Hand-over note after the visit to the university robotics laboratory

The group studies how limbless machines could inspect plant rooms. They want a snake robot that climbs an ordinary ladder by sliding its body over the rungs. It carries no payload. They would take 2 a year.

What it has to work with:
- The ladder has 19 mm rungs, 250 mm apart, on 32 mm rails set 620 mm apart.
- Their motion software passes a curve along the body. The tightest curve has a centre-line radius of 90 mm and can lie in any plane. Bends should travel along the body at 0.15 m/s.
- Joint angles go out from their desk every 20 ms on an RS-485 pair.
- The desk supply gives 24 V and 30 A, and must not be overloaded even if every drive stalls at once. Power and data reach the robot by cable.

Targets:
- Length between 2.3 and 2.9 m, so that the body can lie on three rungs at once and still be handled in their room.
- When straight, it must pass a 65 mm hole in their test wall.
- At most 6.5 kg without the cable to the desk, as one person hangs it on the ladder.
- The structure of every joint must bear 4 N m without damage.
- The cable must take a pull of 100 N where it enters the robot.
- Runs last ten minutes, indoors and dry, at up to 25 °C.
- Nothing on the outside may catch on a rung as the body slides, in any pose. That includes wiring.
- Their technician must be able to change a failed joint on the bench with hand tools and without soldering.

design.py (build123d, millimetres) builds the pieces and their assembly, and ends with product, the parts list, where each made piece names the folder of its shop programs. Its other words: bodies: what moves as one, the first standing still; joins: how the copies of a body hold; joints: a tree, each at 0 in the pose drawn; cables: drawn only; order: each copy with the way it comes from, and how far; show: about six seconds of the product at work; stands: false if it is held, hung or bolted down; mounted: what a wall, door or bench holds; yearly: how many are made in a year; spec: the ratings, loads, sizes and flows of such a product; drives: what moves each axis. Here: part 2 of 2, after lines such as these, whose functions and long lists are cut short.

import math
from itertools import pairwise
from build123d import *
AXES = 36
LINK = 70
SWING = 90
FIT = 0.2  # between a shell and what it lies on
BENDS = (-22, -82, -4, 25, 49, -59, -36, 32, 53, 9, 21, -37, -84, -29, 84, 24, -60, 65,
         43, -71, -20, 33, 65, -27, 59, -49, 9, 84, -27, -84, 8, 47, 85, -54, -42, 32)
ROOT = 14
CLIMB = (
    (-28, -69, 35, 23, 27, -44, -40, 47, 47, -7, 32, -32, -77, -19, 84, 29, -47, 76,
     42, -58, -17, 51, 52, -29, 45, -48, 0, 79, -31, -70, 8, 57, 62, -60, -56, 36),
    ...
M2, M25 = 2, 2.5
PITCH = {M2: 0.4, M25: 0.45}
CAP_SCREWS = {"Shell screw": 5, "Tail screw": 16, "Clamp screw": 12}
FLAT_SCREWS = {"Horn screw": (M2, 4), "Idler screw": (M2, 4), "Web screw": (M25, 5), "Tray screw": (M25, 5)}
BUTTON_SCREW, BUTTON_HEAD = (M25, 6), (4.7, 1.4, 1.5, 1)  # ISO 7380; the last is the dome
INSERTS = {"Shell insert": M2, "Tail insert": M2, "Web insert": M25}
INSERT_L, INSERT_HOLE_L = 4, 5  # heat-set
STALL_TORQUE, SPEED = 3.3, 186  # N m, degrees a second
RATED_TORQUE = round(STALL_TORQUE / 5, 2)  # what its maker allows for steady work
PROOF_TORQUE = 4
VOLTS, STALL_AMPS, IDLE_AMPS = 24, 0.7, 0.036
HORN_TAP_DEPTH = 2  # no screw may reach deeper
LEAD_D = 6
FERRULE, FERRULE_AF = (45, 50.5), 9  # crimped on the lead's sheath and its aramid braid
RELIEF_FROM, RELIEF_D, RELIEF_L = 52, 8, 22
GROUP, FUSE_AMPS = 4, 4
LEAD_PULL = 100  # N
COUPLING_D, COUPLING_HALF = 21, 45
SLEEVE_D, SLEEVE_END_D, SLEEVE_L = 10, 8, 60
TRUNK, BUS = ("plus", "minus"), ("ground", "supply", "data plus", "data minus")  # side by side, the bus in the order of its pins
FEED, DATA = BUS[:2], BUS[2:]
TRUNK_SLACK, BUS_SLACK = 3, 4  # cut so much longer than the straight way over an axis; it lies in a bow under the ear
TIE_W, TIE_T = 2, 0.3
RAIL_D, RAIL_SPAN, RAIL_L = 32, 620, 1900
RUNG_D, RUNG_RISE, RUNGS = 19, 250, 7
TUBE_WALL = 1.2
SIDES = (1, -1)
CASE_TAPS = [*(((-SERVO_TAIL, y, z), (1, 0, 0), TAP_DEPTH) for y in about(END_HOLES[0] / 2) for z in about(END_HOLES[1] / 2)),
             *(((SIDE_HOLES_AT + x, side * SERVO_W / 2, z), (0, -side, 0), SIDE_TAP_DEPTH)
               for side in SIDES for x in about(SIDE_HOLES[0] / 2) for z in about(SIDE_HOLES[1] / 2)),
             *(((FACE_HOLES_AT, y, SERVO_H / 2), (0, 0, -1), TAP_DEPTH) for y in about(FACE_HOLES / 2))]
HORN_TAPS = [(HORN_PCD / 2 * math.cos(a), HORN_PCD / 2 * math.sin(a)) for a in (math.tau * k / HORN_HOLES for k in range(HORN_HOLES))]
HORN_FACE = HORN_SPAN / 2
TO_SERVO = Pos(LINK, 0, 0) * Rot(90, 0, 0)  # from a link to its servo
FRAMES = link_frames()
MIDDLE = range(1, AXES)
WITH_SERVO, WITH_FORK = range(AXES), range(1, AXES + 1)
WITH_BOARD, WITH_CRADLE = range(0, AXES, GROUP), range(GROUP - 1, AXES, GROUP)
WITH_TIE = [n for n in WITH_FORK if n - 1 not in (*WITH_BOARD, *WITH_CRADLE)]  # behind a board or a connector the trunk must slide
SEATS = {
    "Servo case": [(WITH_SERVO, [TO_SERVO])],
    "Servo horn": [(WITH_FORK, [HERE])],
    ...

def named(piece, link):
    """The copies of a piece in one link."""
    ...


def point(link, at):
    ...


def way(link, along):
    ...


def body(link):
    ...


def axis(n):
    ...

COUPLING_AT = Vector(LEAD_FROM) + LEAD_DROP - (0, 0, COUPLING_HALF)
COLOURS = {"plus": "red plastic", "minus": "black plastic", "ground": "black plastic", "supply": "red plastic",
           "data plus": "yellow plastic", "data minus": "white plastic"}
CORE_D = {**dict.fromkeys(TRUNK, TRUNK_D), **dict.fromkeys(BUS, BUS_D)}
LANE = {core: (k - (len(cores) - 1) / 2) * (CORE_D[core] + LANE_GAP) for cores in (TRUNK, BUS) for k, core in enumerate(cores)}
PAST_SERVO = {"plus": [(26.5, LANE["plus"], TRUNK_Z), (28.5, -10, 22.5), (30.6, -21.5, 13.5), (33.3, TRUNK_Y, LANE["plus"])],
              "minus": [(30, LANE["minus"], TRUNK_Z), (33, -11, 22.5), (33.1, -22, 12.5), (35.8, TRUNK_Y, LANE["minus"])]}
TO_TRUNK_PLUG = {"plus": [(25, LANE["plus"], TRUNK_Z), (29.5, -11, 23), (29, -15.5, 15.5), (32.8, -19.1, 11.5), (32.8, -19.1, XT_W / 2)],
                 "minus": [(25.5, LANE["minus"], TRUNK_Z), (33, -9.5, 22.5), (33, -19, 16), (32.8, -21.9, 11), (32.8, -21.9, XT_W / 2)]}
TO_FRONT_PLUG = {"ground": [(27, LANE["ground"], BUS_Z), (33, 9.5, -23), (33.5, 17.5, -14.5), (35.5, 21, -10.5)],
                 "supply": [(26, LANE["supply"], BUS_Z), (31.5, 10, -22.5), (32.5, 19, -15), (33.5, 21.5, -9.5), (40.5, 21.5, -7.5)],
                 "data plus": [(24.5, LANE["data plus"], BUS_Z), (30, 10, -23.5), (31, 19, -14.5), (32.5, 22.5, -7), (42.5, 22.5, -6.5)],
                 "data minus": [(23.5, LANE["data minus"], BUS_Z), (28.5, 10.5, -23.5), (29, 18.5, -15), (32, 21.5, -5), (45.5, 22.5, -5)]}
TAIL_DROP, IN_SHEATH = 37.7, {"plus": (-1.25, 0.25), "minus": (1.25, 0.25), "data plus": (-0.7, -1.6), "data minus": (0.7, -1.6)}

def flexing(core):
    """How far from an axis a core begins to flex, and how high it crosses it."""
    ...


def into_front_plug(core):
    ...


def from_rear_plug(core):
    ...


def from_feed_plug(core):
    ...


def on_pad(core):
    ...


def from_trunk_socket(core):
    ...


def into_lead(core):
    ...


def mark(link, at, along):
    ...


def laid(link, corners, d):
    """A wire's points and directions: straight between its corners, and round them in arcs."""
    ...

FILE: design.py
def bow_of(core, turn):
    """The angle by which a flexing length bows outward to take up its slack, and the radius of its arcs."""
    free, _ = flexing(core)
    length = 2 * free + (TRUNK_SLACK if core in TRUNK else BUS_SLACK)
    half, low, high = abs(turn) / 2, 0, math.pi / 2
    while not math.isclose(low, high):
        bow = (low + high) / 2
        r = free * math.cos(half) / (2 * math.sin(half + bow) - math.sin(half))
        low, high = (bow, high) if r * (4 * bow + 2 * half) < length else (low, bow)
    return math.copysign(bow, turn), math.copysign(r, turn)


def over_axis(n, core):
    """A core's flexing length: it bows outward, swings round close to the axis and bows back, in three arcs of one radius."""
    free, z = flexing(core)
    turn = math.radians(BENDS[n - 1])
    half, (bow, r) = turn / 2, bow_of(core, turn)
    x, y = r * math.sin(bow) - free, r * (math.cos(bow) - 1)
    bowed = Pos(x, y, z) * Rot(0, 0, -math.degrees(bow))
    middle = Pos(x + r * (math.sin(half) + math.sin(bow)), y + r * (math.cos(bow) - math.cos(half)), z) * Rot(0, 0, math.degrees(half))
    bowed_back = Pos(-x, y, z) * Rot(0, 0, math.degrees(bow))
    places = [(link, place * Pos(0, LANE[core], 0)) for link, place in ((n - 1, TO_SERVO * bowed), (n - 1, TO_SERVO * middle), (n, bowed_back))]
    return [mark(link, place.position, place.x_axis.direction) for link, place in places]


def wire(core, first_link, ways):
    """One core through a row of links."""
    (free, z), through = flexing(core), []
    for n, corners in enumerate(ways, first_link):
        if n > first_link:
            through += over_axis(n, core)
            corners = [(free, LANE[core], z), *corners]
        if n < first_link + len(ways) - 1:
            corners = [*corners, (LINK - free, *corners[-1][1:])]
        through += laid(n, corners, CORE_D[core])
    return {"d": CORE_D[core], "finish": COLOURS[core], "through": through}


def cables():
    jumpers = [wire(core, n - 1, [from_rear_plug(core), TO_FRONT_PLUG[core] + into_front_plug(core)])
               for n in MIDDLE for core in (DATA if n in WITH_BOARD else BUS)]
    feeds = [wire(core, n, [from_feed_plug(core) + into_front_plug(core)]) for n in WITH_BOARD for core in FEED]
    trunk = [wire(core, n - 1, [from_trunk_socket(core), [*PAST_SERVO[core], on_pad(core)]]) for n in WITH_BOARD[1:] for core in TRUNK]
    trunk += [wire(core, n, [[on_pad(core)], *[PAST_SERVO[core]] * (GROUP - 2), TO_TRUNK_PLUG[core]]) for n in WITH_BOARD for core in TRUNK]
    cores = [wire(core, AXES - 1, [(from_trunk_socket if core in TRUNK else from_rear_plug)(core), into_lead(core)]) for core in IN_SHEATH]
    down = [0, 0, -1]
    lead = {"d": LEAD_D, "finish": "#3a3836 rubber", "through": [
        *(mark(AXES, (x, 0, 0), AFT) for x in (FERRULE[0] + FIT, RELIEF_FROM + RELIEF_L)),
        *([body(AXES), list(COUPLING_AT + (0, 0, z)), down] for z in (COUPLING_HALF + SLEEVE_L, COUPLING_HALF))]}
    return [*jumpers, *feeds, *trunk, *cores, lead]


# Order of assembly: link by link from the head's end. Each is screwed to the servo ahead, wired, and then closed.
# Three lengths are built so on the bench. They meet at links that hold a trunk connector, which stay open until their plugs are joined.
# Repair: the cheeks and covers of a link and the next come off, its plugs are pulled, its wires lifted aside, and the servo is unscrewed.

LENGTHS = (0, 11, 31)  # the first link of each
SLIDE_ON, JOIN_TRAVEL = 45, 400
COUPLING_HALVES = ["Lead plug-1", "Tether socket-1"]
RAIL_COPIES, RUNG_COPIES = [f"Ladder rail-{k}" for k in (1, 2)], [f"Ladder rung-{k + 1}" for k in range(RUNGS)]
AHEAD, AFT, LEFT, RIGHT, UP, DOWN = (-1, 0, 0), (1, 0, 0), (0, 1, 0), (0, -1, 0), (0, 0, 1), (0, 0, -1)
TIGHT_BEND, SLID_IN, SLID_OVER_BOARD = 70, ((0, 3.5), (12, 0), (0, 20)), ((0, 10), (10, 0), (0, 15))


def put(copies, link=None, side=None, travel=15):
    return {"put": copies, "from": way(link, side), "travel": travel} if side else {"put": copies}


def put_opposite(copies, link, sides, travel=20):
    """The first half of the copies from one side, the rest from the other."""
    half = len(copies) // 2
    return [put(copies[:half], link, sides[0], travel), put(copies[half:], link, sides[1], travel)]


def put_group(name, steps, link, side, travel):
    return [{"group": name, "steps": steps}, put([f"@{name}"], link, side, travel)]


def module_steps(n):
    """The servo of link n, with its idler, knuckle and fork, and the tray or cradle on its face."""
    steps = [put(named("Servo case", n) + named("Servo horn", n + 1)), put(named("Idler", n + 1), n, LEFT), put(named("Knuckle", n), n, AFT, 35),
             put(named("Fork", n), n, AHEAD), put(named("Web screw", n), n, AHEAD, 50),
             put(named("Board tray", n) + named("Plug cradle", n), n, RIGHT), put(named("Tray screw", n), n, RIGHT)]
    return [step for step in steps if step["put"]]


def wiring_steps(n):
    """The plugs of link n, and the board or the connector that comes with a length of the trunk."""
    steps = [put(named("Terminator", n) + named("Bus plug", n), n, LEFT)]
    if n in WITH_BOARD:
        board = [put(named("Tap board", n)), put(named("Feed socket", n), n, RIGHT), put(named("Feed plug", n), n, AHEAD)]
        steps += [*put_group(f"board of {body(n)}", board, n, RIGHT, 15), put(named("Board screw", n), n, RIGHT)]
    if n in WITH_CRADLE:
        steps += put_group(f"connector of {body(n)}", [put(named("Trunk plug", n)), put(named("Trunk socket", n), n, AFT)], n, RIGHT, 15)
    return steps


def skin_steps(n, cover_piece="Comb cover", cheek_piece="Cheek"):
    """The covers get their inserts and drop into the knuckle's notches; each cheek goes over their keys and is screwed to them."""
    inserts, screws, steps = named("Shell insert", n), named("Shell screw", n), []
    for cover, two, side, ends in zip(named(cover_piece, n), (inserts[:2], inserts[2:]), (UP, DOWN), ((LEFT, RIGHT), (RIGHT, LEFT))):
        steps += put_group(f"{cover} with inserts", [put([cover]), *put_opposite(two, n, ends)], n, side, 20)
    for cheek, two, side in zip(named(cheek_piece, n), (screws[:2], screws[2:]), SIDES):
        if n in MIDDLE and side * BENDS[n - 1] > TIGHT_BEND:
            moves = SLID_OVER_BOARD if side < 0 and n in WITH_BOARD else SLID_IN
            steps.append({"put": [cheek], "path": [way(n, (x, side * y, 0)) for x, y in moves]})
        else:
            steps.append(put([cheek], n, (0, side, 0), 20))
        steps.append(put(two, n, (0, side, 0), 20))
    return steps


def tail_steps(n=AXES):
    """The tail's shells are closed on the lead, whose cores then hang out of the duct with their plugs."""
    ears, webs = named("Shell insert", n), named("Web insert", n)
    upper = [put(named("Upper tail shell", n)), put(ears[2:], n, DOWN), put(webs[2:], n, AHEAD, 30)]
    return [put(named("Lower tail shell", n)), put(ears[:2], n, UP), put(webs[:2], n, AHEAD, 30), put(named("Tail insert", n), n, DOWN),
            put(named("Lead ferrule", n) + named("Bend relief", n), n, DOWN), *put_group("upper tail with inserts", upper, n, DOWN, 20),
            put(named("Tail screw", n) + named("Clamp screw", n), n, DOWN, 35), put(named("Fork", n), n, AHEAD, 25), put(named("Web screw", n), n, AHEAD, 50)]


def closing_steps(n):
    """Once its fork is over the horn and idler ahead, a link is screwed fast, wired and covered."""
    fast = [put(named("Horn screw", n), n, UP, 20), put(named("Idler screw", n), n, DOWN, 20)]
    ties = [{"put": [tie], "in_place": "tied"} for tie in named("Trunk tie", n)]
    if n == AXES:
        return [*fast, *put_opposite(named("Tail ear", n), n, (UP, DOWN)), *put_opposite(named("Shell screw", n), n, (UP, DOWN))]
    return [*fast, *wiring_steps(n), *ties, *skin_steps(n)]


def order():
    steps = []
    for first, end in pairwise((*LENGTHS, AXES + 1)):
        bench = module_steps(first)
        if not first:
            bench += [*wiring_steps(0), put(named("Head cap", 0), 0, AHEAD), *skin_steps(0, "Head cover", "Head cheek")]
        for n in range(first + 1, end):
            bench += put_group(body(n), module_steps(n) if n in MIDDLE else tail_steps(), n, AFT, SLIDE_ON) + closing_steps(n)
        if first:
            name, path = f"length from {body(first)}", [way(first, move) for move in ((SLIDE_ON, 0, 0), (0, 0, -JOIN_TRAVEL))]
            bench = [{"group": name, "steps": bench}, {"put": [f"@{name}"], "path": path}, *closing_steps(first)]
        steps += bench
    return [*steps, {"put": COUPLING_HALVES, "from": [0, -1, 0], "travel": 100}, {"put": RUNG_COPIES, "from": [1, 0, 0], "travel": RAIL_SPAN},
            *({"put": [rail], "from": [side, 0, 0], "travel": 50} for rail, side in zip(RAIL_COPIES, (-1, 1)))]


def joint(n):
    on, moves, sense = (n - 1, n, 1) if n > ROOT else (n, n - 1, -1)
    return {"name": axis(n), "type": "hinge", "on": body(on), "moves": body(moves), "at": point(n, (0, 0, 0)), "axis": way(n, (0, 0, sense)),
            "range": [-SWING - BENDS[n - 1], SWING - BENDS[n - 1]]}


def joins():
    """Plugs are pushed into their sockets, inserts are set hot in the shells, the trunk is tied, and the ladder is welded."""
    plugs = [(plug, f"Servo case-{n + 1}") for n in WITH_SERVO for plug in named("Terminator", n) + named("Bus plug", n)]
    plugs += [(f"{lead} plug-{k}", f"{lead} socket-{k}") for lead in ("Feed", "Trunk") for k, _ in enumerate(WITH_BOARD, 1)]
    halves = named("Lower tail shell", AXES) + named("Upper tail shell", AXES)
    hosts = {n: named("Head cover", n) + named("Comb cover", n) or halves for n in FRAMES}
    inserts = [(insert, hosts[n][k // 2]) for n in FRAMES for piece in ("Shell insert", "Web insert") for k, insert in enumerate(named(piece, n))]
    inserts += [(insert, halves[0]) for insert in named("Tail insert", AXES)]
    soldered = [[f"Feed socket-{k}", f"Tap board-{k}", "solder"] for k, _ in enumerate(WITH_BOARD, 1)]
    ties = [[tie, f"Fork-{n}", "tie"] for n in WITH_TIE for tie in named("Trunk tie", n)]
    welds = [[rung, rail, "weld"] for rung in RUNG_COPIES for rail in RAIL_COPIES]
    return [[a, b, "press"] for a, b in plugs + inserts] + soldered + ties + welds


def thread(d, at, along, depth):
    return {"male": False, "d": d, "pitch": PITCH[d], "from": list(at), "to": list(Vector(at) + Vector(along) * depth)}


def nylon(name, grams, colour="white"):
    return {"bought": name, "material": "PA6", "finish": f"{colour} plastic", "grams": grams}


SERVO = f"bus servo Dynamixel XH430-V350-R, {VOLTS} V, {STALL_TORQUE} N m, metal gears 353.5:1, absolute magnetic encoder, driver and RS-485 inside"
COUPLING = "in-line circular connector, 2 poles of 30 A and 2 for signals, with cable clamps and sleeves"
LACING = f"cable tie of flat nylon lacing tape {TIE_W} x {TIE_T}"
HORN_THREADS = [thread(M2, (x, y, HORN_FACE), (0, 0, -1), HORN_TAP_DEPTH) for x, y in HORN_TAPS]
SKIN = "#343331 plastic"
LADDER = {"material": "mild steel S235", "finish": "#8a8480 paint", "prop": True}
PRINTED = ("Comb cover", "Knuckle", "Cheek", "Head cover", "Head cheek", "Head cap", "Upper tail shell", "Lower tail shell", "Tail ear",
           "Board tray", "Plug cradle")
RATED_AMPS = IDLE_AMPS + STALL_AMPS * RATED_TORQUE / STALL_TORQUE

product = {
    "name": "Ladder-climbing snake robot",
    "yearly": 2,
    "pieces": {
        **{piece: {"folder": piece.lower().replace(" ", "_"), "material": "ABS", "finish": SKIN} for piece in PRINTED},
        "Fork": {"folder": "fork", "material": "aluminium 7075-T6", "finish": "aluminium"},
        "Tap board": {"folder": "tap_board", "material": "FR4", "finish": "green"},
        "Servo case": {"bought": SERVO, "material": "aluminium", "finish": "black paint", "grams": 76,
                       "threads": [thread(M25, *tap) for tap in CASE_TAPS]},
        "Servo horn": {"bought": SERVO, "material": "aluminium", "finish": "aluminium", "grams": 6, "threads": HORN_THREADS},
        "Idler": {"bought": "hollow idler bearing HN12-I101", "material": "aluminium", "finish": "aluminium", "grams": 2.5, "threads": HORN_THREADS},
        # The screws are bought with a locking patch, which their standard's name doesn't say
        **{piece: {"bought": f"ISO4762 M{M2}x{length}", "finish": "zinc steel"} for piece, length in CAP_SCREWS.items()},
        **{piece: {"bought": f"ISO10642 M{d}x{length}", "finish": "zinc steel"} for piece, (d, length) in FLAT_SCREWS.items()},
        **{piece: {"bought": f"INSERT M{d}x{INSERT_L}"} for piece, d in INSERTS.items()},
        "Board screw": {"bought": "ISO7380 M{}x{}".format(*BUTTON_SCREW), "finish": "zinc steel"},
        "Bus plug": nylon("plug JST EHR-4, 3 A, crimped", 0.4),
        "Terminator": nylon("RS-485 terminator, 120 ohm, in a JST EHR-4 plug", 0.4),
        "Feed plug": nylon("plug Molex Pico-Lock 2.0, 2 poles, 6.5 A, crimped", 0.1, "black"),
        "Feed socket": nylon("socket Molex Pico-Lock 2.0 205338-0002, 2 poles, 6.5 A", 0.2, "black"),
        "Trunk plug": nylon("plug AMASS XT30U-M, 15 A, 30 A peak, with potted boot", 1.1, "yellow"),
        "Trunk socket": nylon("socket AMASS XT30U-F, 15 A, 30 A peak", 1.1, "yellow"),
        "Trunk tie": nylon(LACING, 0.03),
        "Lead ferrule": {"bought": f"crimp sleeve for {LEAD_D} mm cable, hexagon {FERRULE_AF}", "material": "copper", "finish": "copper", "grams": 2},
        "Bend relief": {"bought": f"rubber bend relief for {LEAD_D} mm cable", "material": "rubber", "finish": "black rubber", "grams": 0.6},
        "Lead plug": {"bought": COUPLING, "material": "PA6-GF30", "finish": SKIN, "grams": 20},
        "Tether socket": {"bought": COUPLING, "material": "PA6-GF30", "finish": SKIN, "grams": 20},
        "Ladder rail": {"bought": f"ladder rail, steel tube {RAIL_D} x {TUBE_WALL}", **LADDER},
        "Ladder rung": {"bought": f"ladder rung, steel tube {RUNG_D} x {TUBE_WALL}", **LADDER},
    },
    "bodies": {body(n): [copy for piece in SEATS for copy in named(piece, n)] + COUPLING_HALVES * (n == AXES)
               for n in sorted(FRAMES, key=lambda n: abs(n - ROOT))},
    "joins": joins(),
    "joints": [joint(n) for n in sorted(WITH_FORK, key=lambda n: abs(n - ROOT - 0.5))],
    # Rated is what the servo's maker allows for steady work: 1.5 W, which warms it by 18 K under the closed skin. Peak is its stall torque.
    # Carried by the rungs, an axis needs 0.4 N m in this pose and up to 1.0 in the climb. While they share the weight badly, one may need 1.6;
    # held so, it would reach 70 degrees C in 15 minutes.
    # Level and free, an axis holds out three links for long, and five for a while.
    # Each servo refuses angles past its range. The desk reads its temperature, and brings the robot down at 60 degrees C, before it shuts off at 70.
    "drives": [{"joint": axis(n), "by": [f"Servo case-{n}", f"Servo horn-{n}"],
                "rated": RATED_TORQUE, "peak": STALL_TORQUE, "speed": SPEED, "brake": False} for n in WITH_FORK],
    # Supply: one rail, 24 V, from a 30 A supply at the operator's desk, with a shunt regulator for what the servos feed back.
    #   All 36 servos draw 6.3 A at their rated torque, and 25.2 A if they stall together. The latching stop switch at the desk cuts the rail,
    #   and so does an electronic fuse there: at once over 28 A, and after 10 s over 15 A.
    #   It comes by tether and tail lead, with the RS-485 pair. The tether ends at its socket here
    # Trunk: 2 x 2 mm2, in nine lengths that plug together in links 35, 31 ... 3; the tail lead's cores end in the first socket.
    #   Each length is soldered on the bench to one tap board, through which its current doesn't pass. At 25.2 A the head has 1 V less than the tail.
    # Groups: the boards in the head and in links 4, 8 ... 32 each feed their own servo and the three behind it, through a 4 A fuse.
    #   A group draws 2.8 A at stall, through cores and plugs that bear 3 A.
    # Motors and encoders: each has its bridge and its input inside its servo, which one four-core jumper or a feed and a pair reach. There are no brakes.
    # Bus: RS-485 from the lead to the last servo, and from servo to servo to the terminator in the head.
    "cables": cables(),
    "order": order(),
    "show": [{"move": {axis(n): shape[n - 1] - BENDS[n - 1] for n in WITH_FORK}, "seconds": 1.2, "steady": True} for shape in CLIMB],
    "stands": False,
    "mounted": RAIL_COPIES,
    "spec": {"grams": 5400, "volts": VOLTS, "watts": round(AXES * RATED_AMPS * VOLTS),  # the robot without ladder and tether
             "loads": [{"joint": axis(AXES - 1), "newton_metres": PROOF_TORQUE},
                       {"on": "Lead ferrule-1", "newtons": LEAD_PULL, "way": way(AXES, AFT), "at": point(AXES, (FERRULE[1], 0, 0))}]},
}
